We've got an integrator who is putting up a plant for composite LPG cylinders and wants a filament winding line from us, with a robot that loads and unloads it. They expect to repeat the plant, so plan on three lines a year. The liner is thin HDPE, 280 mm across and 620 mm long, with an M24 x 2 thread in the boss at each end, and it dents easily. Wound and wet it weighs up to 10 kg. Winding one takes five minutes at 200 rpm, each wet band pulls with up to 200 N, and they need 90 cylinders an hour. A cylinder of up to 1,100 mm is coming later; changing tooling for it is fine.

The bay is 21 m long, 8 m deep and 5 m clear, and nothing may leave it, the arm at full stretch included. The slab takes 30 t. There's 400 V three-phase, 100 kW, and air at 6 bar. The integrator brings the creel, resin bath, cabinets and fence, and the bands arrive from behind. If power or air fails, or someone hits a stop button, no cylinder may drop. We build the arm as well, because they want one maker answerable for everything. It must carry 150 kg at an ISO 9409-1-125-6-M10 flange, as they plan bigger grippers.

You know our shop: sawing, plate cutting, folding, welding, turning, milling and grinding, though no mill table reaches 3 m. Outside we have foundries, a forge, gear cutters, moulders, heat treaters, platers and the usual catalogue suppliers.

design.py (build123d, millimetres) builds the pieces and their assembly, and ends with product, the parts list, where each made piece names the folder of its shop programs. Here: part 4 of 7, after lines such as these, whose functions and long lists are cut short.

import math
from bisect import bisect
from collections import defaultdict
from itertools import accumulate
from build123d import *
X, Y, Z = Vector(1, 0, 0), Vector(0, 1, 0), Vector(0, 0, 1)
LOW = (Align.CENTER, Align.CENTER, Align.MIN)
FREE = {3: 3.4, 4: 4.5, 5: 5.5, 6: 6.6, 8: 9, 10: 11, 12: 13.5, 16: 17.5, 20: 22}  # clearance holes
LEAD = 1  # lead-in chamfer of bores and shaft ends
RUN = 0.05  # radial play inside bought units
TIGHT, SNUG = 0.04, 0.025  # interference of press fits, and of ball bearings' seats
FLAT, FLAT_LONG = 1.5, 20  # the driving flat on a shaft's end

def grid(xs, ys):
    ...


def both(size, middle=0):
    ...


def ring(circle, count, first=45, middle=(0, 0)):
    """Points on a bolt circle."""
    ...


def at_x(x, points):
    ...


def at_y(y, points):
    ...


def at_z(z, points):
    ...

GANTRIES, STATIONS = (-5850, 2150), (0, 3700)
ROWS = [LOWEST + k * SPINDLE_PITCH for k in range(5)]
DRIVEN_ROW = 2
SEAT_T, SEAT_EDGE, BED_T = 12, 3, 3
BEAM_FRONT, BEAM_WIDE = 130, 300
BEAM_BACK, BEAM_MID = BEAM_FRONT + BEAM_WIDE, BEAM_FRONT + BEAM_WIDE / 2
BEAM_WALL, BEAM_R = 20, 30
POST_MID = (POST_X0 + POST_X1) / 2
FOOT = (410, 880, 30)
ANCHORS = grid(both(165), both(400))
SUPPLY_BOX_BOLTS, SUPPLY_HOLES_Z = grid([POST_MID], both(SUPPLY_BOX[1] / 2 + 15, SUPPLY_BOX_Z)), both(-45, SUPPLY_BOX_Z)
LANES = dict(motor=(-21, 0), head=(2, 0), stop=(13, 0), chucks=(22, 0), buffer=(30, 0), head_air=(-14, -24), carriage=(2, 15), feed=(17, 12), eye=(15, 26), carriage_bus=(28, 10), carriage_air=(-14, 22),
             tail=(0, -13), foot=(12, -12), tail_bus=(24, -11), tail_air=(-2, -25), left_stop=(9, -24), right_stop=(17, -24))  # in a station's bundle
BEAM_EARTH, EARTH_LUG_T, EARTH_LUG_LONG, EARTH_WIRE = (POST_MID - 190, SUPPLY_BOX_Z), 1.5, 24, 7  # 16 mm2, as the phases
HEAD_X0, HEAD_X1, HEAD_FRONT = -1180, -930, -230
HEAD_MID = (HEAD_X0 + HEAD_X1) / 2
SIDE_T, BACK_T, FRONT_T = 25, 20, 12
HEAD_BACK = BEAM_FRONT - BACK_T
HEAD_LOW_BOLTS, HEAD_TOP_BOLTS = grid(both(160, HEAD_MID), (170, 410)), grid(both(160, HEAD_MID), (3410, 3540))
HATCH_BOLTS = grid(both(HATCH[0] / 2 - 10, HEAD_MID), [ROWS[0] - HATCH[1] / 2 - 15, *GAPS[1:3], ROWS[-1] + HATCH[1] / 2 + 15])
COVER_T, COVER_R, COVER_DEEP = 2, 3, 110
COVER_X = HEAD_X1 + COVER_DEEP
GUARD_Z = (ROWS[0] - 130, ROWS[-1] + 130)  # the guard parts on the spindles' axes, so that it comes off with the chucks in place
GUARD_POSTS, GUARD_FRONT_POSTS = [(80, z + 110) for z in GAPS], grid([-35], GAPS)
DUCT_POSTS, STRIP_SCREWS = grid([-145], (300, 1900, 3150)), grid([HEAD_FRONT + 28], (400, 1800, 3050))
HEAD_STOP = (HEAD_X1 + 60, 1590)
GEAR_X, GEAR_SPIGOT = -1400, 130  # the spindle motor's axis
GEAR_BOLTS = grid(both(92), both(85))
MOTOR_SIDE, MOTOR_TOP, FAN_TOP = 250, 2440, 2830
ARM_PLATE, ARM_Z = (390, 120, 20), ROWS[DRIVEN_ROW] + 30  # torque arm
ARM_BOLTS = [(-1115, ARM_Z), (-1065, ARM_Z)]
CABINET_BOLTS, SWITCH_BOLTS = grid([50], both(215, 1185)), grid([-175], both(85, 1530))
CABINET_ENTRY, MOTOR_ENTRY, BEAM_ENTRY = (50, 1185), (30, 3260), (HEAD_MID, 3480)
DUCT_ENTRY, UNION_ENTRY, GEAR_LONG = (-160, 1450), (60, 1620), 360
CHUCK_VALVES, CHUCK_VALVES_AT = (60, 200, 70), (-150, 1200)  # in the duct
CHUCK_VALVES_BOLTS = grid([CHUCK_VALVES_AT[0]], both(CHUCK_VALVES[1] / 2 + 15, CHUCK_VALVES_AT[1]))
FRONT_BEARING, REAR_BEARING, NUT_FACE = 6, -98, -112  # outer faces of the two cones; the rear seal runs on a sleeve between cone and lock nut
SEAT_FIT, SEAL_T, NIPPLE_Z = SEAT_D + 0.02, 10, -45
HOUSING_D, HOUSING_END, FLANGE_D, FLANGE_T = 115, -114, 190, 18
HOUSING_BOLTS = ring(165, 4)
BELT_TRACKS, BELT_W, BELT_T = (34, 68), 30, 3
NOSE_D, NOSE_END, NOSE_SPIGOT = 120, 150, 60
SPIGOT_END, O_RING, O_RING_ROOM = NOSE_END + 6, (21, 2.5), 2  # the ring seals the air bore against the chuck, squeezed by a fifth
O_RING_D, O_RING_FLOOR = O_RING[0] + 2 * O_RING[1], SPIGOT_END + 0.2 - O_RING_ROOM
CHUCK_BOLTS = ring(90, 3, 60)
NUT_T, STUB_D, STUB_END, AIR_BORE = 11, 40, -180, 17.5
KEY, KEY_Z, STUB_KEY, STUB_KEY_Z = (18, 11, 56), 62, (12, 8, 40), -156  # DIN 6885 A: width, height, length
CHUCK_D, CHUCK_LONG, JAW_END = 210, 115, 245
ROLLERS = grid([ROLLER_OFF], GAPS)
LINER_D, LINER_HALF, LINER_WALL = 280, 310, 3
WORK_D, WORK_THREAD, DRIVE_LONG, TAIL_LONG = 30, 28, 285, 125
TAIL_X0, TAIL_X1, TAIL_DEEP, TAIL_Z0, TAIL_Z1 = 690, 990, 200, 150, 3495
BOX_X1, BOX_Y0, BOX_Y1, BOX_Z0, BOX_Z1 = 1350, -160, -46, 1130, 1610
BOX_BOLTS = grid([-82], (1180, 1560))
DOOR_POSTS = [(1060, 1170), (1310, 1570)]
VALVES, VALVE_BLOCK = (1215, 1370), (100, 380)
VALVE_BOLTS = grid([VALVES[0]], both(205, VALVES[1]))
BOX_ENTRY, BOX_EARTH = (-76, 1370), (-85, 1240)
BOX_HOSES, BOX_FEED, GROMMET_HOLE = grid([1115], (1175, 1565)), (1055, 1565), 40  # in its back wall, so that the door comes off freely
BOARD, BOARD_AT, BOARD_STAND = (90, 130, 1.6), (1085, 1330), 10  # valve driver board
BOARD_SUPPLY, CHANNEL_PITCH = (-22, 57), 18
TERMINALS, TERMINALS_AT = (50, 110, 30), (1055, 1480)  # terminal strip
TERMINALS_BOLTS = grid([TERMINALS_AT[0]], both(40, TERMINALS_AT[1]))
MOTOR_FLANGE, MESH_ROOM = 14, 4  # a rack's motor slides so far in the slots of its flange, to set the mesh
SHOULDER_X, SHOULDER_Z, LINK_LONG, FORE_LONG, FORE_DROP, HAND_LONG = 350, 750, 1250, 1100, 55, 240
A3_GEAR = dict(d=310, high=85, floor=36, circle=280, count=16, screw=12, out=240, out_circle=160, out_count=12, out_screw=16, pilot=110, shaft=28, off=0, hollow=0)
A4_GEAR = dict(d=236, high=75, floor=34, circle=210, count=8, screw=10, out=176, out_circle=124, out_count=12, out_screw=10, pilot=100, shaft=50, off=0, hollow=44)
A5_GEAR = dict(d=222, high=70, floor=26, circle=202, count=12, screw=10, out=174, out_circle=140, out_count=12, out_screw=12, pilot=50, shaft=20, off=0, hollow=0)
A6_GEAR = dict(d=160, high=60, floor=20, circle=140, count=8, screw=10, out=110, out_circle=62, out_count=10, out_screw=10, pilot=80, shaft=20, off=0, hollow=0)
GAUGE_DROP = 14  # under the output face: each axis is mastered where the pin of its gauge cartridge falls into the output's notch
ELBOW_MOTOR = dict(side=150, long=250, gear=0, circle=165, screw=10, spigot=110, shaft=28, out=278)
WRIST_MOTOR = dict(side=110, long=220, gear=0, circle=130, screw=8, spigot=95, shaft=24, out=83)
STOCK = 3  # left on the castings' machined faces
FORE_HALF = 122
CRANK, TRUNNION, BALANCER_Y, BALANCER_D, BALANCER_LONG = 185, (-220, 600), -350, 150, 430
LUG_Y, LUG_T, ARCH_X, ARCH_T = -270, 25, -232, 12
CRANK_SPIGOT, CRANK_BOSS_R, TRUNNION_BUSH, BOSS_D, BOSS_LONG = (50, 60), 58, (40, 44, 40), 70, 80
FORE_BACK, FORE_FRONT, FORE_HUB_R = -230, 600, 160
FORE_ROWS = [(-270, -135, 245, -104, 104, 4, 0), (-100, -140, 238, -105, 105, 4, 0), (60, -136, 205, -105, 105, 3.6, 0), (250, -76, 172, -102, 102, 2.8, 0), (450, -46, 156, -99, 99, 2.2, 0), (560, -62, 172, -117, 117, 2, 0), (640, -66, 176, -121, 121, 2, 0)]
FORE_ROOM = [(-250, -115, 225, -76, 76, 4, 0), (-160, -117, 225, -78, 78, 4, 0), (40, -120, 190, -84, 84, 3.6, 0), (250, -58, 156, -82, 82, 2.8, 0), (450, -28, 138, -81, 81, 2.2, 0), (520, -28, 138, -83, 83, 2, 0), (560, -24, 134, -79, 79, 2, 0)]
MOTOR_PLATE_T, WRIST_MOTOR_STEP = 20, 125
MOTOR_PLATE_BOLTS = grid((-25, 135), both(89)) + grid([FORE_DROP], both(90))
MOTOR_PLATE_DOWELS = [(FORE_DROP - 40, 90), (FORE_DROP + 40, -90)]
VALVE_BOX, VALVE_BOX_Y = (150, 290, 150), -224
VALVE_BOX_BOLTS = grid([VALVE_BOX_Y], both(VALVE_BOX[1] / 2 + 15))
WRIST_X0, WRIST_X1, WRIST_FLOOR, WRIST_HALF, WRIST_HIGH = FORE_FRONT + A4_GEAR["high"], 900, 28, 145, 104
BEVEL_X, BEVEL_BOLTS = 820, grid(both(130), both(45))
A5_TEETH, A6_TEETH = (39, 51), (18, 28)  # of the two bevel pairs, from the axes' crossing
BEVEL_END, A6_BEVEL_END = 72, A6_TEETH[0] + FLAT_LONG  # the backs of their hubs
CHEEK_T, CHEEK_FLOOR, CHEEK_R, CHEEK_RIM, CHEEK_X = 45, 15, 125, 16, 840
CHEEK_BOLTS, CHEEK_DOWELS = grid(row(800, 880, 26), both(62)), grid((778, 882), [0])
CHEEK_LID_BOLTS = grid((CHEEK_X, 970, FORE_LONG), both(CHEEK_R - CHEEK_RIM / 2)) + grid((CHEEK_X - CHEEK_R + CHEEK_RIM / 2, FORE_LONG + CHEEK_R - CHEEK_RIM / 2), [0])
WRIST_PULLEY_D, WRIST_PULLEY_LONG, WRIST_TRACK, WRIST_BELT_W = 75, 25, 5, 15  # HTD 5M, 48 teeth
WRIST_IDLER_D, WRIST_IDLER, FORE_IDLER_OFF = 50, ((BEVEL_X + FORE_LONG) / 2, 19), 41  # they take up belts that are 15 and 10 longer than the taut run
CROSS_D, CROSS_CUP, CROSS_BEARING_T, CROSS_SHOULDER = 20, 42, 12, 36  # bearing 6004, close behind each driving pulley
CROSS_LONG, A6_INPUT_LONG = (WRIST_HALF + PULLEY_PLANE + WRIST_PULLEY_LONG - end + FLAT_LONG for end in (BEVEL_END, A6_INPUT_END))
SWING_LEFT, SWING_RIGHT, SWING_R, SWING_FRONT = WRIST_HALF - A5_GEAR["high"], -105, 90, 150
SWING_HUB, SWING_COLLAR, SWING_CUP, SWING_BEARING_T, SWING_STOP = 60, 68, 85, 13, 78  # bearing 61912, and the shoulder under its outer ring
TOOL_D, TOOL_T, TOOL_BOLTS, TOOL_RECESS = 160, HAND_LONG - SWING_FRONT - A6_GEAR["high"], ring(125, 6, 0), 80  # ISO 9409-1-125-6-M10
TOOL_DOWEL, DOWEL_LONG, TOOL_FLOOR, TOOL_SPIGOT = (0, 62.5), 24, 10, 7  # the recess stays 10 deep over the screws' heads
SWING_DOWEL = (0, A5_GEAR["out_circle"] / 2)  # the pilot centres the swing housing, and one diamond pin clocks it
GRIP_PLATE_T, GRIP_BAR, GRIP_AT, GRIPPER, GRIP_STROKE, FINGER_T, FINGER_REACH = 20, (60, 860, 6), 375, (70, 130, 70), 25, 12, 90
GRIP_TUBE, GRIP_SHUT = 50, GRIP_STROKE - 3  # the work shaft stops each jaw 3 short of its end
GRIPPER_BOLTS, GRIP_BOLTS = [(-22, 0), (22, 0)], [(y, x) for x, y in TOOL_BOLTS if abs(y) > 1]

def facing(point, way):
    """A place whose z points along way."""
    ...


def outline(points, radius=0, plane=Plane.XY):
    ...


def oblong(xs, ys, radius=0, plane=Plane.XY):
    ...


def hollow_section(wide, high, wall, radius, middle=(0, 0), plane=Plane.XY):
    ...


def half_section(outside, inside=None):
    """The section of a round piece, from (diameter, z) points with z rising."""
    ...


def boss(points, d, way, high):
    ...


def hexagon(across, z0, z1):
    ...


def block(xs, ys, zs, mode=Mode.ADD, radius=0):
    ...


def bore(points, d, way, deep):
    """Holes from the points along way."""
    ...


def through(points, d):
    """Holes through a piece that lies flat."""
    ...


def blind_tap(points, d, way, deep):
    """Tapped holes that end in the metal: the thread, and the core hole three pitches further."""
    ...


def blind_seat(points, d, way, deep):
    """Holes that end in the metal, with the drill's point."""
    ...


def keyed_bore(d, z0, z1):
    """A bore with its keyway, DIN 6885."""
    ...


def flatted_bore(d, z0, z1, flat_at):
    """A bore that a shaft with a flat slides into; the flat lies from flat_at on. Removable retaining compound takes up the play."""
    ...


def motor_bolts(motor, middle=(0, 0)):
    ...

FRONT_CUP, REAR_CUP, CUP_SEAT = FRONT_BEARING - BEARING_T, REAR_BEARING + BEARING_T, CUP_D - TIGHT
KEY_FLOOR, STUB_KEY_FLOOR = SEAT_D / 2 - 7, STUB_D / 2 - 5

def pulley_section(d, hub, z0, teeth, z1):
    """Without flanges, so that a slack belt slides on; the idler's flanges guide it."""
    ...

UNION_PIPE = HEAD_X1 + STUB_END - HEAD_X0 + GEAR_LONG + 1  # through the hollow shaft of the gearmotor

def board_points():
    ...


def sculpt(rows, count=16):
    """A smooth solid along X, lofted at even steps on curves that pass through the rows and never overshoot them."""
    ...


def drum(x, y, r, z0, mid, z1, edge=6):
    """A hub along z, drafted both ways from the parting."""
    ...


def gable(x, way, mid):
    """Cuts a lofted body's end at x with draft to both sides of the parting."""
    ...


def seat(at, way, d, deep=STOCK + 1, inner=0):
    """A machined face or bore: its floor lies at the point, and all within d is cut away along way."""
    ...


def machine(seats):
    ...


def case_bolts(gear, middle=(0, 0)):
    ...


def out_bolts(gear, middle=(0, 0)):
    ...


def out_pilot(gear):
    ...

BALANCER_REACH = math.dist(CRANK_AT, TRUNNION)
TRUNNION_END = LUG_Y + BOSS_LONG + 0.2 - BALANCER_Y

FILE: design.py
def make_balancer():
    """Its trunnion lies along y, and the rod points along x."""
    with BuildPart() as p:
        boss([(70, 0, 0)], BALANCER_D - 14, -X, BALANCER_LONG + 70)
        boss([(60, 0, 0), (50 - BALANCER_LONG, 0, 0)], BALANCER_D, -X, 40)
        boss([(0, 0, 0)], 60, Y, LUG_Y - 0.2 - BALANCER_Y)
        boss([(0, 0, 0)], 39.9, Y, TRUNNION_END)
        boss([(-110, 0, 105)], 96, -X, 230)  # diaphragm accumulator
        boss([(-220, 0, 0)], 40, Z, 80)
        bore([(70, 0, 0)], 40 + 2 * RUN, -X, 330)
        bore([(0, TRUNNION_END, 0)], 12, -Y, 26)
    return p.part


def make_balancer_rod():
    with BuildPart() as p:
        boss([(-190, 0, 0)], 40, X, BALANCER_REACH + 140)
        block((BALANCER_REACH - 60, BALANCER_REACH), both(13), both(16))
        boss([(BALANCER_REACH, -TRUNNION_BUSH[2] / 2, 0)], BOSS_D, Y, TRUNNION_BUSH[2])
        bore([(BALANCER_REACH, -TRUNNION_BUSH[2] / 2, 0)], TRUNNION_BUSH[1], Y, TRUNNION_BUSH[2])
    return p.part


# ---- Forearm: x runs from A3 to the wrist, y points down and z to the left

FORE_SEATS = [seat((0, 0, FORE_HALF), Z, 2 * FORE_HUB_R), seat((0, 0, -FORE_HALF), -Z, 2 * FORE_HUB_R), seat((0, 0, 70), Z, A3_GEAR["pilot"], FORE_HALF - 70), seat((0, 0, -70), -Z, A3_GEAR["pilot"], FORE_HALF - 70),
              seat((FORE_BACK, FORE_DROP, 0), -X, 430, STOCK + 1, 130), seat((FORE_FRONT, FORE_DROP, 0), X, 260, STOCK + 1, 70), seat((FORE_ROOM[-1][0] - 1, FORE_DROP, 0), X, A4_GEAR["pilot"], 42)]


def forearm_shapes():
    """The outer body, and the core, whose two prints also shape the flat ends."""
    with BuildPart() as outer:
        add(sculpt(FORE_ROWS))
        add([gable(FORE_ROWS[0][0] + 8, -1, 0), gable(FORE_ROWS[-1][0] - 8, 1, 0)], mode=Mode.SUBTRACT)
        add(drum(0, 0, FORE_HUB_R, -FORE_HALF - STOCK, 0, FORE_HALF + STOCK))
    with BuildPart() as core:
        add(outer.part)
        block((FORE_BACK - STOCK, FORE_FRONT + STOCK), both(400), both(400), Mode.SUBTRACT)
        add(sculpt(FORE_ROOM, 20))
        boss([(FORE_ROOM[-1][0] - 10, FORE_DROP, 0)], A4_GEAR["pilot"] - 2 * STOCK, X, 70)
    return outer.part, core.part


def make_forearm():
    outer, core = forearm_shapes()
    with BuildPart() as p:
        add(outer)
        add(core, mode=Mode.SUBTRACT)
        machine(FORE_SEATS)
        blind_tap(at_z(-FORE_HALF, case_bolts(A3_GEAR)), 12, Z, 22)
        blind_tap(at_z(FORE_HALF, motor_bolts(ELBOW_MOTOR)), 10, -Z, 20)
        blind_tap(at_x(FORE_BACK, MOTOR_PLATE_BOLTS), 8, X, 20)
        blind_seat(at_x(FORE_BACK, MOTOR_PLATE_DOWELS), 6, X, DOWEL_LONG / 2 + 3)
        blind_tap(at_x(FORE_FRONT, case_bolts(A4_GEAR, (FORE_DROP, 0))), 10, -X, 20)
    return p.part


def make_motor_plate():
    with BuildPart() as p:
        extrude(outline([(-305, -190), (-305, 195), (-60, 180), (245, 104), (245, -104), (-60, -180)], 20), MOTOR_PLATE_T)
        for y in (FORE_DROP, *both(WRIST_MOTOR_STEP, FORE_DROP)):
            through([(y, 0)], WRIST_MOTOR["spigot"] + 0.5)
            through(motor_bolts(WRIST_MOTOR, (y, 0)), WRIST_MOTOR["screw"])
        through(MOTOR_PLATE_BOLTS, FREE[8])
        through(MOTOR_PLATE_DOWELS, 6)
        through(grid(both(WRIST_MOTOR_STEP / 2, FORE_DROP), [FORE_IDLER_OFF]), 10)
        through(VALVE_BOX_BOLTS, 8)
        through([(VALVE_BOX_Y, 0)], 50)  # the motors' cables come through here
    return p.part


# The three concentric drive shafts: outside, needle bearing's seat, from and to along the forearm
NEEDLE_LONG, SEAT_STEP = 20, 0.4
A4_SHAFT, A5_SHAFT, A6_SHAFT = (50, 42, -192, FORE_FRONT + A4_GEAR["floor"] - 2), (35, 26, -222, BEVEL_X - BEVEL_END + FLAT_LONG), (20, 0, FORE_BACK - 60, BEVEL_X - A6_TEETH[0])
FORE_TRACKS = [size[2] + WRIST_TRACK - FORE_BACK for size in (A5_SHAFT, A4_SHAFT)]


def shaft_section(d, long):
    return [(d - 2 * LEAD, 0), (d, LEAD), (d, long - LEAD), (d - 2 * LEAD, long)]


def wrist_shaft(d, seat, x0, x1):
    """Its front end slides into its hub up to the end of a flat; a tube has a needle bearing's seat in its rear end."""
    long = x1 - x0
    inside = [(seat + LEAD, 0), (seat - TIGHT, LEAD), (seat - TIGHT, NEEDLE_LONG), (seat - SEAT_STEP, NEEDLE_LONG), (seat - SEAT_STEP, long)] if seat else None
    with BuildPart() as p:
        revolve(half_section(shaft_section(d, long), inside), Axis.Z)
        block((d / 2 - FLAT, d), both(d), (long - FLAT_LONG, long), Mode.SUBTRACT)
    return p.part


def make_a4_shaft():
    return wrist_shaft(*A4_SHAFT)


def make_a5_shaft():
    return wrist_shaft(*A5_SHAFT)


def make_a6_shaft():
    return wrist_shaft(*A6_SHAFT)


def make_cross_shaft():
    return wrist_shaft(CROSS_D, 0, 0, CROSS_LONG)


def make_a6_input_shaft():
    return wrist_shaft(CROSS_D, 0, 0, A6_INPUT_LONG)


def make_hollow_motor_shaft():
    with BuildPart() as p:
        boss([(0, 0, -80)], WRIST_MOTOR["shaft"], Z, 100)
        bore([(0, 0, 20)], A6_SHAFT[0] - TIGHT, -Z, 62)
    return p.part


def make_wrist_motor_shaft():
    with BuildPart() as p:
        boss([(0, 0, -80)], WRIST_MOTOR["shaft"], Z, 80 + WRIST_MOTOR["out"])
    return p.part


def make_wrist_pulley(shaft):
    """With its keyless clamping bush, drawn tight on the shaft."""
    with BuildPart() as p:
        revolve(pulley_section(WRIST_PULLEY_D, 60, 0, WRIST_TRACK - 3, WRIST_PULLEY_LONG), Axis.Z)
        through([(0, 0)], shaft - TIGHT)
    return p.part


# ---- Reducers: the face on the motor's link is z = 0, and the output face lies at z = high

def gear_flange(gear):
    return round(0.3 * gear["high"])


def input_d(gear):
    return gear["shaft"] + 22


def gauge_point(gear):
    return (gear["out"] / 2 + 5, 0, gear["high"] - GAUGE_DROP)


def make_gauge_cartridge():
    with BuildPart() as p:
        revolve(half_section([(8, -4.5), (8, 0), (12, 0), (12, 14)]), Axis.Z)
        hexagon(13, 0, 5)
    return p.part


def make_gear_case(gear):
    with BuildPart() as p:
        body = gear["out"] + 10
        revolve(half_section([(gear["d"] - 2, 0), (gear["d"], 1), (gear["d"], gear_flange(gear)), (body, gear_flange(gear)), (body, gear["high"] - 6)]), Axis.Z)
        boss([(-gear["off"], 0, 0)], gear["pilot"] - 0.04, -Z, 4)
        if gear is A6_GEAR:  # its bevel stage reaches back to the A5 axis
            boss([(0, 0, 0)], gear["pilot"] - 2, -Z, SWING_FRONT + 28)
            bore([(0, 0, gear["floor"])], 28 + 2 * RUN, -Z, SWING_FRONT + 35)
            bore([(0, 0, -SWING_FRONT)], 30 + 2 * RUN, -Y, 50)
        else:
            bore([(-gear["off"], 0, -4)], input_d(gear) + 2 * RUN, Z, gear["floor"] + 4)
        bore([(0, 0, gear["floor"])], gear["out"] + 2 * RUN, Z, gear["high"])
        if gear["off"]:
            through([(0, 0)], gear["hollow"])
        through(case_bolts(gear), FREE[gear["screw"]])
        bore([gauge_point(gear)], 8, -X, 6)
    return p.part


def make_gear_output(gear):
    with BuildPart() as p:
        boss([(0, 0, gear["floor"] + RUN)], gear["out"], Z, gear["high"] - gear["floor"] - RUN)
        boss([(0, 0, gear["high"])], out_pilot(gear) - 0.04, Z, 4)
        if gear is A6_GEAR:
            boss([(0, 0, gear["high"])], 28, -Z, gear["high"] + SWING_FRONT + 12)
        if gear["hollow"]:
            through([(0, 0)], gear["hollow"])
        if gear is A5_GEAR:
            bore(at_z(gear["high"], ring(gear["out_circle"], 2, 90)), 12 - TIGHT / 2, -Z, DOWEL_LONG / 2)
        bore(at_z(gear["high"], out_bolts(gear)), gear["out_screw"], -Z, 2 * gear["out_screw"])
        edge = gear["out"] / 2
        extrude(outline([(edge - 2, 0), (edge + 1, -3), (edge + 1, 3)], plane=Plane.XY.offset(gear["high"] - GAUGE_DROP)), 4, both=True, mode=Mode.SUBTRACT)  # mastering notch
    return p.part


def make_gear_input(gear):
    with BuildPart() as p:
        boss([(0, 0, 0)], input_d(gear), Z, gear["floor"] - 0.5)
        if gear is A5_GEAR:
            boss([(0, 0, 0)], gear["shaft"], -Z, CHEEK_T - 2)
        elif gear is A4_GEAR:
            flatted_bore(gear["shaft"], 0, gear["floor"], A4_SHAFT[3] - FORE_FRONT - FLAT_LONG)
        else:
            keyed_bore(gear["shaft"], 0, gear["floor"])
    return p.part


def make_a6_gear_input():
    with BuildPart() as p:
        Cylinder(15, FLAT_LONG + 1, align=LOW)
        flatted_bore(CROSS_D, 0, FLAT_LONG + 1, 1)
    return p.part


def make_bevel_gear(shaft, teeth, end):
    """A gear of the bought bevel gearbox, drawn to its pitch cone, whose tip is the origin."""
    with BuildPart() as p:
        revolve(half_section([(2 * z - 0.2, z) for z in teeth] + [(2 * teeth[1] - 0.2, end)]), Axis.Z)
        flatted_bore(shaft, teeth[0], end, end - FLAT_LONG)
    return p.part


# ---- Wrist

# The wrist housing's own z runs along the forearm; its x points down and its y to the left.
WRIST_SEATS = [seat((0, 0, WRIST_X0), -Z, 230), seat((0, 0, WRIST_X1), Z, 360, 2 * STOCK, 170), seat((0, 0, WRIST_X0 + WRIST_FLOOR), Z, 142), seat((0, 0, WRIST_X0 + WRIST_FLOOR + 1), -Z, out_pilot(A4_GEAR), WRIST_FLOOR + 1),
               seat((0, WRIST_HALF, CHEEK_X - 10), Y, 280, 6), seat((0, -WRIST_HALF, CHEEK_X - 10), -Y, 280, 6)]


def rounded_loft(rows):
    """Through rounded oblongs: z, half sizes along x and y, corner radius."""
    with BuildPart() as p:
        for z, high, wide, r in rows:
            with BuildSketch(Plane.XY.offset(z)):
                RectangleRounded(2 * high, 2 * wide, r)
        loft(ruled=True)
    return p.part


def wrist_shapes():
    """The outer body, and the core, which hangs from its print."""
    top = WRIST_X1 + STOCK
    return (rounded_loft([(WRIST_X0 - STOCK, 92, 92, 90), (WRIST_X0 + 25, 96, 98, 88), (WRIST_X0 + 85, 102, WRIST_HALF + 2, 30), (top, WRIST_HIGH + 1, WRIST_HALF + 5, 26)]),
            rounded_loft([(WRIST_X0 + WRIST_FLOOR + STOCK, 76, 76, 74), (WRIST_X0 + 95, 88, WRIST_HALF - 34, 45), (top, 91, WRIST_HALF - 30, 40), (top + 60, 88, WRIST_HALF - 33, 40)]))


def make_wrist_housing():
    outer, core = wrist_shapes()
    with BuildPart() as p:
        add(outer)
        add(core, mode=Mode.SUBTRACT)
        machine(WRIST_SEATS)
        bore(at_z(WRIST_X0, out_bolts(A4_GEAR)), FREE[10], Z, WRIST_FLOOR)
        blind_tap([(v, u, WRIST_X1) for u, v in BEVEL_BOLTS], 6, -Z, 14)
        for way in (Y, -Y):
            blind_tap([(v, way.Y * WRIST_HALF, x) for x, v in CHEEK_BOLTS], 12, -way, 23)
            blind_seat([(v, way.Y * WRIST_HALF, x) for x, v in CHEEK_DOWELS], 8, -way, DOWEL_LONG / 2 + 3)
        bore([(0, -WRIST_HALF, BEVEL_X)], 24, Y, 2 * WRIST_HALF)
    return p.part


def make_bevel_gearbox():
    with BuildPart() as p:
        block(both(100), both(WRIST_HALF - 4), (WRIST_X1, WRIST_X1 + 10), radius=25)
        block(both(A5_TEETH[1] + 7), both(BEVEL_END + 2), (BEVEL_X - BEVEL_END - 2, WRIST_X1), radius=10)
        for (near, far), side in ((A5_TEETH, Y), (A6_TEETH, -Y)):
            for way in (-Z, side):
                bore([Z * BEVEL_X + way * (near - RUN)], 2 * far - 0.1, way, 60)
        bore([(v, u, WRIST_X1) for u, v in BEVEL_BOLTS], FREE[6], Z, 10)
    return p.part


def cheek_outline(less, z):
    with BuildSketch(Plane.XY.offset(z)) as sketch:
        with Locations(((CHEEK_X + FORE_LONG) / 2, 0)):
            SlotCenterToCenter(FORE_LONG - CHEEK_X, 2 * (CHEEK_R - less))
    return sketch.sketch


def bearing_seat(x, d, thick, shoulder):
    """From the cheek's floor, on a shoulder under the outer ring."""
    return [seat((x, 0, CHEEK_FLOOR - thick), Z, d - SNUG, thick), seat((x, 0, -0.3), Z, shoulder, CHEEK_FLOOR - thick + 0.3)]


CROSS_SEATS = bearing_seat(BEVEL_X, CROSS_CUP, CROSS_BEARING_T, CROSS_SHOULDER)

LEFT_SEATS, RIGHT_SEATS = [seat((FORE_LONG, 0, -0.3), Z, A5_GEAR["pilot"], CHEEK_FLOOR + 0.3)], bearing_seat(FORE_LONG, SWING_CUP, SWING_BEARING_T, SWING_STOP)


def cheek(seats, taps):
    """A tray for a belt; its inner face is z = 0."""
    with BuildPart() as p:
        extrude(cheek_outline(0, 0), CHEEK_T)
        extrude(cheek_outline(CHEEK_RIM, CHEEK_FLOOR), CHEEK_T, mode=Mode.SUBTRACT)
        machine(seats + CROSS_SEATS)
        for s in (seats[0], CROSS_SEATS[0]):
            with Locations((s["at"].X, 0, CHEEK_FLOOR - LEAD / 2)):
                Cone(s["d"] / 2, s["d"] / 2 + LEAD / 2, LEAD / 2, align=LOW, mode=Mode.SUBTRACT)
        through(CHEEK_BOLTS, FREE[12])
        through(CHEEK_DOWELS, 8)
        through(taps + [WRIST_IDLER], 10)
        blind_tap(at_z(CHEEK_T, CHEEK_LID_BOLTS), 6, -Z, 13)
    return p.part


def make_left_cheek():
    return cheek(LEFT_SEATS, case_bolts(A5_GEAR, (FORE_LONG, 0)))


def make_right_cheek():
    return cheek(RIGHT_SEATS, [])


def make_cheek_cover():
    with BuildPart() as p:
        extrude(cheek_outline(0, 0), 3)
        through(CHEEK_LID_BOLTS, FREE[6])
    return p.part


# The swing housing's own x points to the tool and its z to the left.
SWING_END = -WRIST_HALF - CHEEK_FLOOR
SWING_SHOULDER, SWING_FIT, NEEDLE_SEAT = SWING_END + SWING_BEARING_T, SWING_HUB + SNUG, A5_SHAFT[1] - TIGHT
SWING_BOLTS, SWING_SPOT = [(x, y) for x, y in out_bolts(A5_GEAR) if x < 0 or abs(y) > A6_GEAR["pilot"] / 2], SWING_RIGHT + 2  # all but the two over the A6 reducer
SWING_SEATS = [seat((0, 0, SWING_LEFT - 5), Z, out_pilot(A5_GEAR), 5), *[seat(at, -Z, 22, 2) for at in at_z(SWING_SPOT, SWING_BOLTS)]]


def swing_outline():
    with BuildSketch() as sketch:
        with BuildLine():
            Polyline((0, SWING_R), (SWING_FRONT, SWING_R), (SWING_FRONT, -SWING_R), (0, -SWING_R))
            ThreePointArc((0, -SWING_R), (-SWING_R, 0), (0, SWING_R))
        make_face()
    return sketch.sketch


def make_swing_housing():
    with BuildPart() as p:
        extrude(Pos(0, 0, SWING_RIGHT) * swing_outline(), SWING_LEFT - SWING_RIGHT, dir=Z)
        revolve(half_section([(SWING_FIT - LEAD, SWING_END), (SWING_FIT, SWING_END + LEAD / 2), (SWING_FIT, SWING_SHOULDER), (SWING_COLLAR, SWING_SHOULDER), (SWING_COLLAR, SWING_RIGHT)]), Axis.Z)
        machine(SWING_SEATS)
        blind_seat([(SWING_FRONT, 0, 0)], A6_GEAR["pilot"], -X, SWING_FRONT + 30)
        bore([(0, 0, SWING_END)], NEEDLE_SEAT, Z, -SWING_END)
        blind_seat(at_z(SWING_LEFT, [SWING_DOWEL]), 12, -Z, DOWEL_LONG / 2 + 3)
        bore(at_z(SWING_LEFT, SWING_BOLTS), FREE[12], -Z, SWING_LEFT - SWING_RIGHT)
        blind_tap([(SWING_FRONT, u, v) for u, v in case_bolts(A6_GEAR)], 10, -X, 20)
    return p.part


TOOL_FLANGE = ([(TOOL_D - 2 * LEAD, 0), (TOOL_D, LEAD), (TOOL_D, TOOL_T - LEAD), (TOOL_D - 2 * LEAD, TOOL_T)], [(out_pilot(A6_GEAR), 0), (out_pilot(A6_GEAR), TOOL_FLOOR), (TOOL_RECESS, TOOL_FLOOR), (TOOL_RECESS, TOOL_T - LEAD), (TOOL_RECESS + 2 * LEAD, TOOL_T)])


def make_tool_flange():
    with BuildPart() as p:
        revolve(half_section(*TOOL_FLANGE), Axis.Z)
        through(out_bolts(A6_GEAR), FREE[10])
        through(TOOL_BOLTS + [TOOL_DOWEL], 10)
    return p.part


# ---- Gripper: z points out of the flange, and the bar lies along y

GRIP_SPIGOT = TOOL_RECESS - 0.04


def gripper_outline():
    return oblong(both(TOOL_D / 2), both(TOOL_D / 2 + 30), 30)


def make_gripper_plate():
    with BuildPart() as p:
        extrude(gripper_outline(), GRIP_PLATE_T)
        revolve(half_section([(GRIP_SPIGOT - LEAD, -TOOL_SPIGOT), (GRIP_SPIGOT, LEAD / 2 - TOOL_SPIGOT), (GRIP_SPIGOT, 0)]), Axis.Z)
        through(GRIP_BOLTS, FREE[10])
        through([TOOL_DOWEL[::-1]], 10)
    return p.part


def make_gripper_bar():
    side, long, wall = GRIP_BAR
    bolts = [(0, z + u) for z in both(GRIP_AT) for u, _ in GRIPPER_BOLTS]
    with BuildPart() as p:
        extrude(hollow_section(GRIP_TUBE, side, wall, wall + 1), long / 2, both=True)
        bore(at_y(side / 2, bolts), FREE[8], -Y, wall)
        bore(at_y(-side / 2, bolts), 14, Y, wall)  # the screws and their key go in here
    return p.part


def make_gripper_body():
    with BuildPart() as p:
        block(both(GRIPPER[1] / 2), both(GRIPPER[0] / 2), (0, GRIPPER[2]), radius=6)
        block(both(GRIPPER[1] / 2), both(15 + RUN), (GRIPPER[2] - 25, GRIPPER[2] - 10), Mode.SUBTRACT)
        block(both(GRIPPER[1] / 2), both(10 + RUN), (GRIPPER[2] - 25, GRIPPER[2]), Mode.SUBTRACT)
        bore([(0, u, 0) for u, _ in GRIPPER_BOLTS], 8, Z, 20)
    return p.part


JAW_OPEN = GRIP_STROKE + 2
FINGER_BOLTS = [(JAW_OPEN + 10, GRIPPER[2] + 14), (JAW_OPEN + 28, GRIPPER[2] + 14)]
GRIP_Z = GRIPPER[2] + FINGER_REACH


def make_gripper_jaw():
    with BuildPart() as p:
        block((JAW_OPEN, JAW_OPEN + 38), both(15), (GRIPPER[2] - 25 + RUN, GRIPPER[2] - 10 - RUN))
        block((JAW_OPEN, JAW_OPEN + 38), both(10), (GRIPPER[2] - 12, GRIPPER[2] + 1))
        block((JAW_OPEN, JAW_OPEN + 38), (FINGER_T / 2, FINGER_T / 2 + 14), (GRIPPER[2] + 0.5, GRIPPER[2] + 26))
        bore(at_y(FINGER_T / 2, FINGER_BOLTS), 6, Y, 14)
    return p.part


def make_finger():
    """Its vee closes on a work shaft."""
    vee = GRIP_SHUT + WORK_D / 2 * math.sqrt(2)
    with BuildPart() as p:
        extrude(outline([(JAW_OPEN, GRIPPER[2] + 2), (JAW_OPEN + 38, GRIPPER[2] + 2), (JAW_OPEN + 38, GRIP_Z + 20), (JAW_OPEN + 28, GRIP_Z + 30), (JAW_OPEN, GRIP_Z + 30),
                         (JAW_OPEN, GRIP_Z + vee - JAW_OPEN), (vee, GRIP_Z), (JAW_OPEN, GRIP_Z - vee + JAW_OPEN)]), FINGER_T)
        through(FINGER_BOLTS, FREE[6])
    return p.part


# ======== Putting it together: each copy's place, body, joins and step

PLACES, BODIES = defaultdict(list), defaultdict(list, ground=[])
ORDER, JOINS, JOINTS, COUPLES, DRIVES, CABLES, MOUNTED, TOOLS, LOOPS = ([] for _ in range(9))
ON_X, ON_Y = Plane.YZ.location, Plane.XZ.location  # for flat pieces: (y, z) with the thickness along x, (x, z) with it along -y
POWER, RUBBER, AIR, EARTH = "#c8883c rubber", "black rubber", "#2c2f33 plastic", "#9db030 plastic"
ALONG_X, ALONG_Y, UPSIDE_DOWN = Rot(0, 90, 0), Rot(-90, 0, 0), Rot(180, 0, 0)


class Bench:
    """A frame in the product, the body that pieces go on there, and the list of steps that they join."""

    def __init__(self, frame, body="ground", steps=ORDER):
        self.frame, self.body, self.steps = frame, body, steps

    def at(self, place=Location(), body=None):
        return Bench(self.frame * place, body or self.body, self.steps)

    def aside(self, place=Location(), body=None):
        """Starts a group that is built on its own."""
        return Bench(self.frame * place, body or self.body, [])

    def point(self, p):
        return [round(v, 4) for v in (self.frame * Pos(p)).position]

    def way(self, v):
        return [round(a - b, 7) for a, b in zip((self.frame * Pos(v)).position, self.frame.position)]

    def add(self, piece, place=Location(), body=None):
        PLACES[piece].append(self.frame * place)
        name = f"{piece}-{len(PLACES[piece])}"
        BODIES[body or self.body].append(name)
        return name

    def step(self, copies, way, travel):
        self.steps.append({"put": copies, "from": self.way(way), "travel": travel})
        return copies

    def fit(self, piece, place=Location(), way=Z, travel=60, body=None, **joins):
        """One copy in a step of its own; weld=[...], press=[...] or clamp=[...] name what it is joined to."""
        name = self.step([self.add(piece, place, body)], way, travel)[0]
        JOINS.extend([name, other, kind] for kind, others in joins.items() for other in others)
        return name

    def each(self, piece, points, way, travel):
        return self.step([self.add(piece, facing(p, way)) for p in points], way, travel)

    def screws(self, d, long, points, way, travel=0):
        """Class 12.9; screws, set screws and lock nuts go in with thread locker."""
        return self.each(f"Screw M{d}x{long}", points, way, travel or long + 5)

    def round_corners(self, moves):
        """The last step's way out goes on with more straight moves."""
        step = self.steps[-1]
        step["path"] = [[v * step["travel"] for v in step.pop("from")], *map(self.way, moves)]
        del step["travel"]

    def dowels(self, d, long, points, way, tight_in):
        """Half their length stands out of the face that the points lie on."""
        pins = self.each(f"Dowel {d}x{long}", [Vector(p) - way * (long / 2) for p in points], way, long)
        JOINS.extend([pin, tight_in, "press"] for pin in pins)

    def bring(self, group, name, way, travel, drop=None):
        name = f"{name} {sum('group' in s for s in ORDER) + 1}"
        ORDER.append({"group": name, "steps": group.steps})
        if drop:
            self.steps.append({"put": [f"@{name}"], "path": [self.way(drop), self.way(way * travel)]})
        else:
            self.step([f"@{name}"], way, travel)

    def belt(self, piece, place):
        name = self.add(piece, place)
        self.steps.append({"put": [name], "in_place": "wound"})
        return name

    def joint(self, name, kind, at=(0, 0, 0), axis=Z, span=None):
        """A joint on this body; the body that it moves has its name."""
        JOINTS.append({"name": name, "type": kind, "on": self.body, "moves": name, "at": self.point(at), "axis": self.way(axis), **({"range": list(span)} if span else {})})
        return name

    def bedded(self, piece, bed, place, tubes):
        """A milled strip in its bed of epoxy."""
        layer = self.at(place).fit(bed, glue=tubes)
        self.at(place).fit(piece, Pos(0, 0, BED_T), glue=[layer])

    def rail(self, piece, size, place, holes, long, runner, blocks, body):
        """A profile rail with its blocks, screwed down."""
        on = self.at(place)
        runners = on.step([on.add(piece)] + [on.add(runner, Pos(x, 0, 0), body) for x in blocks], Z, 60)[1:]
        covered = {hole: k for hole in holes for k, x in enumerate(blocks) if abs(x - hole) < size["long"] / 2 + size["screw"]}
        for batch in filter(None, ([hole for hole in holes if hole not in covered], covered)):
            on.screws(size["screw"], long, [(x, 0, size["h"] - size["screw"] - 4) for x in batch], Z, size["high"] + long + 20)
        if covered:
            on.steps[-1]["aside"] = {runners[k]: on.way(X * math.copysign(size["long"], holes[-1] / 2 - blocks[k])) for k in covered.values()}

    def motor(self, piece, motor, body, shaft=None):
        """A motor in this frame, with the hinge of its shaft."""
        self.joint(body, "hinge")
        return self.step([self.add(piece), self.add(shaft or f"{piece} shaft", body=body)], -Z, motor["out"] + 10)

    def motor_screws(self, motor, long):
        self.screws(motor["screw"], long, at_z(-MOTOR_FLANGE, motor_bolts(motor)), -Z)

    def button(self, piece, point):
        self.fit(piece, facing(point, -Y), -Y, 20)
        self.fit("Contact block", facing(point, -Y), Y, 20)

    def earth(self, point, way, toward, *wire):
        """A ring terminal under a screw of its own, on bare metal, and its wire."""
        place = Plane(point, x_dir=toward, z_dir=way).location
        self.fit("Earth lug", place, way, 10)
        self.screws(8, 16, [Vector(point) + way * EARTH_LUG_T], way)
        cable(EARTH_WIRE, EARTH, self.at(place).lead((EARTH_LUG_LONG, 0, EARTH_WIRE / 2 + 0.7), X), *wire)

    def lead(self, p, way=None):
        """A point of a cable's way."""
        return [self.body, self.point(p)] + ([self.way(Vector(way).normalized())] if way is not None else [])


def drive(joint, by, rated, peak, speed, brake=True, **more):
    DRIVES.append({"joint": joint, "by": by, "rated": rated, "peak": peak, "speed": speed, "brake": brake, **more})


def unit_couple(follows, joint, ratio, between):
    COUPLES.append({"follows": follows, "drive": joint, "ratio": ratio, "between": between, "unit": True})


def belt_couple(follows, joint, between, belt):
    COUPLES.append({"follows": follows, "drive": joint, "between": between, "belt": belt})


def cable(d, finish, *way):
    CABLES.append({"d": d, "finish": finish, "through": list(way)})


def beside(way, shift):
    """A cable's way, moved aside for a second one."""
    return [[body, [round(a + b, 4) for a, b in zip(point, shift)], *heading] for body, point, *heading in way]


def along_beam(s, k, x, lane, way=1):
    """A cable's way inside the top beam, from x at station k to the supply box; with a way of -1, back from it."""
    u, v = LANES[lane]
    end, y, z = POST_MID - STATIONS[k] + u, BEAM_MID - u, SUPPLY_HOLES_Z[k] + v
    points = [((x, y, z), X), ((end - 150, y, z), X), ((end, BEAM_BACK - BEAM_WALL - 5, z), Y), ((end, BEAM_BACK, z), Y)]
    return [s.lead(point, heading * way) for point, heading in points[::way]]


def stand(bench, x, y):
    """A foot plate, and the places of its anchors."""
    foot = bench.fit("Foot", Pos(x, y, 0))
    MOUNTED.append(foot)
    return foot, [(x + u, y + v, 0) for u, v in ANCHORS]


def build_head_column(s):
    """The welded column, bolted to the bottom beam."""
    foot, anchors = stand(s, HEAD_MID, HEAD_FRONT - 90 + FOOT[1] / 2)
    g = s.aside()
    back = g.fit("Head back", Pos(0, BEAM_FRONT, 0) * ON_Y)
    left = g.fit("Head left side", Pos(HEAD_X0, 0, 0) * ON_X, -Y, weld=[back])
    right = g.fit("Head right side", Pos(HEAD_X1 - SIDE_T, 0, 0) * ON_X, -Y, weld=[back])
    front = g.fit("Head front", ON_X, -Y, 400, weld=[left, right])
    s.bring(g, "headstock", -Y, 400)
    JOINS.extend([plate, foot, "weld"] for plate in (left, right, front))
    s.screws(20, 40, at_y(HEAD_BACK, HEAD_LOW_BOLTS), -Y)
    MOUNTED.extend(s.each("Anchor", anchors, Z, 40))


def build_spindle(s, k, body):
    """One cartridge; returns its spindle and pulley, and the coupling if it is the driven one."""
    c = s.at(Pos(HEAD_X1, 0, ROWS[k]) * ALONG_X)
    c.joint(body, "hinge")
    front, rear = Pos(0, 0, FRONT_CUP), Pos(0, 0, REAR_CUP) * UPSIDE_DOWN
    h = c.aside()
    housing = h.fit("Spindle housing")
    rings = [h.step([h.add("Bearing cup", place), h.add("Bearing cone", place, body)], way, 40) for place, way in ((front, Z), (rear, -Z))]
    for z, way in ((FLANGE_T - SEAL_T, Z), (NUT_FACE, -Z)):
        h.fit("Shaft seal", Pos(0, 0, z), way, 15, press=[housing])
    g = c.aside(body=body)
    spindle = g.fit("Spindle")
    g.fit("Pulley key", Pos(KEY_FLOOR, 0, KEY_Z), X, 15, press=[spindle])
    pulley = g.fit("Spindle pulley", Location(), -Z, 290, press=[spindle])
    g.bring(h, "housing", -Z, 210)
    JOINS.extend(j for cup, cone in rings for j in ([cup, housing, "press"], [cone, spindle, "press"]))
    g.fit("Seal sleeve", Pos(0, 0, REAR_BEARING) * UPSIDE_DOWN, -Z, 90)
    g.fit("Lock nut", Pos(0, 0, NUT_FACE) * UPSIDE_DOWN, -Z, 60)
    coupling = None
    if k == DRIVEN_ROW:
        g.fit("Coupling key", Pos(STUB_KEY_FLOOR, 0, STUB_KEY_Z), X, 15, press=[spindle])
        coupling = g.fit("Drive coupling", Pos(0, 0, STUB_END), -Z, 40, press=[spindle])
    else:
        g.fit("Rotary union", Pos(0, 0, STUB_END), -Z, 20)
    c.bring(g, "cartridge", Z, 230)
    c.screws(10, 35, at_z(FLANGE_T, HOUSING_BOLTS), Z, 200)
    c.each("Grease nipple", [(0, HOUSING_D / 2, NIPPLE_Z)], Y, 90)
    return spindle, pulley, coupling


def build_headstock(s, n, first):
    names = [f"spindle {n}{letter}" for letter in "abcde"]
    spindles, pulleys, couplings = zip(*[build_spindle(s, k, name) for k, name in enumerate(names)])
    s.each("Tension roller", at_x(HEAD_X1, ROLLERS), X, 130)
    for k in range(4):
        belt = s.belt("Spindle belt", Pos(HEAD_X1 + BELT_TRACKS[k % 2], 0, ROWS[k + 1]) * ALONG_X)
        follower, driver = (k, k + 1) if k < DRIVEN_ROW else (k + 1, k)
        belt_couple(names[follower], names[driver], [pulleys[follower], pulleys[driver]], belt)
    s.fit("Hatch cover", Pos(0, BEAM_FRONT + COVER_T, 0) * ON_Y, Y, 15)
    s.screws(6, 12, at_y(BEAM_FRONT + COVER_T, HATCH_BOLTS), Y)
    boxed(s, "Chuck valves", Pos(HEAD_X1, *CHUCK_VALVES_AT) * ON_X, at_x(HEAD_X1 + 6, CHUCK_VALVES_BOLTS), X)
    g = s.aside()
    g.fit("Duct front")
    g.button("Stop button", (HEAD_STOP[0], HEAD_FRONT, HEAD_STOP[1]))
    s.bring(g, "duct front", X, 60)
    s.screws(8, 16, at_x(HEAD_X1 + COVER_T, STRIP_SCREWS), X)
    s.each("Long standoff", at_x(HEAD_X1, GUARD_POSTS + GUARD_FRONT_POSTS + DUCT_POSTS), X, 200)
    s.fit("Duct", way=X, travel=160)
    s.fit("Guard front", way=X, travel=160)
    g = s.aside()
    rear = g.fit("Belt guard")
    for z, way in ((GUARD_Z[0] - COVER_T, -Z), (GUARD_Z[1], Z)):
        g.fit("Guard cap", Pos(0, 0, z), way, weld=[rear])
    s.bring(g, "belt guard", X, 160)
    s.screws(8, 16, at_x(COVER_X, GUARD_POSTS + GUARD_FRONT_POSTS + DUCT_POSTS), X)
    for z, name, spindle in zip(ROWS, names, spindles):
        c = s.at(Pos(HEAD_X1 + NOSE_END, 0, z) * ALONG_X, name)
        c.fit("Nose seal", Pos(0, 0, O_RING_FLOOR + O_RING_ROOM / 2 - NOSE_END), travel=10, press=[spindle])
        chuck = c.fit("Chuck", travel=20)
        c.screws(12, 120, at_z(CHUCK_LONG - 13, CHUCK_BOLTS), Z, JAW_END + 30)
        g = s.aside(Pos(0, 0, z) * ALONG_X, name)
        g.fit("Liner")
        g.fit("Drive shaft", Pos(0, 0, -LINER_HALF), -Z, 40, clamp=[chuck])
        g.fit("Inflation valve", Pos(0, 0, -LINER_HALF - DRIVE_LONG), -Z, 30)
        g.fit("Tail shaft", Pos(0, 0, LINER_HALF) * UPSIDE_DOWN, Z, 40)
        c.bring(g, "vessel", Z, 80)
    m = s.at(Pos(HEAD_X0, 0, ROWS[DRIVEN_ROW]))
    motor = m.step([m.add("Spindle gearmotor"), m.add("Spindle gear shaft", ALONG_X, names[DRIVEN_ROW])], -X, 80)
    JOINS.append([motor[1], couplings[DRIVEN_ROW], "press"])
    m.screws(12, 40, at_x(-20, GEAR_BOLTS), -X)
    m.fit("Long rotary union", Pos(HEAD_X1 + STUB_END - HEAD_X0, 0, 0) * ALONG_X, -X, UNION_PIPE + 40, names[DRIVEN_ROW])
    drive(names[DRIVEN_ROW], motor, 400, 900, 1500)  # 42 N m x 10 x 0.95, for five spindles
    if n != 2:
        s.fit("Motor fan", Pos(GEAR_X, 0, MOTOR_TOP), Z, 40, press=[motor[0]])
        x = GEAR_X - MOTOR_SIDE / 2 - 25
        cable(8, RUBBER, s.lead((x, 25, FAN_TOP - 80), -Z), s.lead((x, 45, MOTOR_TOP - 30), -Z))
    s.fit("Torque arm", Pos(0, HEAD_FRONT, 0) * ON_Y, -Y)
    s.screws(12, 35, at_y(HEAD_FRONT - ARM_PLATE[2], ARM_BOLTS + [(GEAR_X, ARM_Z)]), -Y)
    piece, bolts = ("Main switch", SWITCH_BOLTS) if first else ("Terminal box", CABINET_BOLTS)
    s.fit(piece, Pos(HEAD_X0, bolts[0][0], (bolts[0][1] + bolts[1][1]) / 2) * ON_X * Rot(0, 180, 0), -X)
    s.screws(8, 20, at_x(HEAD_X0 - 6, bolts), -X)
    plug = GEAR_X - MOTOR_SIDE / 2 - 62

    def into_beam(u, v, lane):
        x, z = BEAM_ENTRY[0] + u, BEAM_ENTRY[1] + v
        return [s.lead((x, 10, z - 110), Z), s.lead((x, HEAD_BACK, z), Y), s.lead((x, BEAM_FRONT + BEAM_WALL + 5, z), Y), *along_beam(s, 0 if first else 1, x + 200, lane)]

    cable(26, POWER, s.lead((plug, 0, MOTOR_TOP - 30), Z), s.lead((plug, 0, 2850), Z), s.lead((HEAD_X0 - 180, MOTOR_ENTRY[0], 3190), (1, 0, 0.9)), s.lead((HEAD_X0 - 5, *MOTOR_ENTRY), X),
          s.lead((HEAD_X0 + SIDE_T, *MOTOR_ENTRY), X), *into_beam(-14, 0, "motor"))
    y, z = (SWITCH_BOLTS[0][0], 1530) if first else CABINET_ENTRY
    cable(8 if first else 12, RUBBER, s.lead((HEAD_X0, y, z), X), s.lead((HEAD_X0 + SIDE_T + 10, y, z), X), s.lead((HEAD_X0 + 45, 90, z + 110), Z), s.lead((HEAD_X0 + 45, 90, 2900), Z), *into_beam(16, 0, "head"))

    def out_of_duct(u, v):
        return [s.lead((HEAD_X1 + 5, DUCT_ENTRY[0] + u, DUCT_ENTRY[1] + v), -X), s.lead((HEAD_X1 - SIDE_T - 10, DUCT_ENTRY[0] + u, DUCT_ENTRY[1] + v), -X)]

    def from_valves(x, u, v):
        return [s.lead((HEAD_X1 + x, DUCT_ENTRY[0] + u + 10, CHUCK_VALVES_AT[1] + CHUCK_VALVES[1] / 2), Z), *out_of_duct(u, v)]

    def onward(shift, lane):
        """To the terminal box; at a gantry's first station, which has none, to the supply box."""
        if first:
            return [s.lead((HEAD_MID + 20 + shift, -150, 1600), Z), s.lead((HEAD_MID + 20 + shift, -130, 3100), Z), *into_beam(10 - 1.5 * shift, 20, lane)]
        return beside([s.lead((HEAD_MID, -150, 1250), -Z), s.lead((HEAD_MID - 20, -40, 1130), Y), s.lead((HEAD_X0 + SIDE_T + 10, y, z - 12), -X), s.lead((HEAD_X0, y, z - 12), -X)], (0, shift, 0))

    cable(8, RUBBER, s.lead((HEAD_STOP[0], HEAD_FRONT + 42, HEAD_STOP[1]), Y), s.lead((HEAD_STOP[0], -150, 1530), -Z), *out_of_duct(5, 12), *onward(0, "stop"))
    cable(6, RUBBER, *from_valves(30, 0, -12), *onward(8, "chucks"))
    cable(10, AIR, *from_valves(60, -7, 12), s.lead((HEAD_MID, -120, 1600), Z), s.lead((HEAD_MID, -100, 3100), Z), *into_beam(0, -22, "head_air"))
    for k, z in enumerate(ROWS):
        x, way = HEAD_X1 + STUB_END - 20, Z * math.copysign(1, z - DUCT_ENTRY[1])
        run = [s.lead((x + 8 * k, -130, (z + DUCT_ENTRY[1]) / 2), way)]
        if k == DRIVEN_ROW:
            x -= UNION_PIPE
            run = [s.lead((HEAD_X0 + SIDE_T + 10, *UNION_ENTRY), -X), s.lead((HEAD_X0 - 10, *UNION_ENTRY), -X), s.lead((GEAR_X, 60, z - 200), -X), s.lead((x, -60, z - 60), Z)]
        cable(6, AIR, *from_valves(45, 7 * (k - 2), 0), *run, s.lead((x, -19, z), Y))


def build_station_box(t):
    """The grey box beside a tailstock, with the quills' valves and their driver board."""
    g, floor = t.aside(), BOX_Y1 - COVER_T
    box = g.fit("Station box")
    for point, way in [*((p, Y) for p in at_y(BOX_Y1, BOX_HOSES + [BOX_FEED])), ((TAIL_X1, *BOX_ENTRY), -X)]:
        g.fit("Grommet", facing(point, way), way, 30, snap=[box])
    for piece, d, long, points in (("Board pillar", 3, 6, board_points()), ("Door pillar", 8, 16, DOOR_POSTS)):
        g.each(piece, at_y(floor, points), -Y, 130)
        g.screws(d, long, at_y(BOX_Y1, points), Y)
    g.fit("Valve board", Pos(BOARD_AT[0], floor - BOARD_STAND, BOARD_AT[1]) * ON_Y, -Y, 120)
    g.screws(3, 6, at_y(floor - BOARD_STAND - BOARD[2], board_points()), -Y)
    g.fit("Valve terminal", Pos(VALVES[0], floor, VALVES[1]) * ON_Y, -Y, 120)
    g.fit("Terminal strip", Pos(TERMINALS_AT[0], floor, TERMINALS_AT[1]) * ON_Y, -Y, 120)
    g.screws(8, 16, at_y(BOX_Y1, VALVE_BOLTS + TERMINALS_BOLTS), Y)
    t.bring(g, "station box", X, 60)
    t.screws(8, 16, at_x(TAIL_X1 + COVER_T, BOX_BOLTS), X)
    t.earth((TAIL_X1 + COVER_T, *BOX_EARTH), X, Z, t.lead((TAIL_X1 + 20, -105, 1370), Z), t.lead((TERMINALS_AT[0] - 15, floor - TERMINALS[2], TERMINALS_AT[1] - 40), (0, 1, 1)))
    t.fit("Box door", ON_X, -Y, 130)
    t.screws(8, 16, at_y(BOX_Y0, DOOR_POSTS), -Y)


def wire_valve_board(t):
    """Supply and five commands from the terminal strip, and a pair to each valve."""
    (x, z), y, strip = BOARD_AT, BOX_Y1 - COVER_T - BOARD_STAND - 8, TERMINALS_AT[1] - TERMINALS[1] / 2
    cable(5, RUBBER, t.lead((x + BOARD_SUPPLY[0], y, strip), -Z), t.lead((x + BOARD_SUPPLY[0], y, z + BOARD_SUPPLY[1] + 3), -Z))
    for k in range(-2, 3):
        channel, valve = z + k * CHANNEL_PITCH - 2.5, VALVES[1] + k * VALVE_BLOCK[1] / 5
        cable(3, RUBBER, t.lead((x - 52, y + 3 * k, strip), -Z), t.lead((x - 52, y + 3 * k, channel + 14), -Z), t.lead((x - 39, y, channel), X))
        cable(3, RUBBER, t.lead((x + 38, y, channel), X), t.lead((x + 58, y - 4 * abs(k), (channel + valve) / 2), Z * (valve - channel)), t.lead((VALVES[0] - VALVE_BLOCK[0] / 2, y - 8, valve), X))
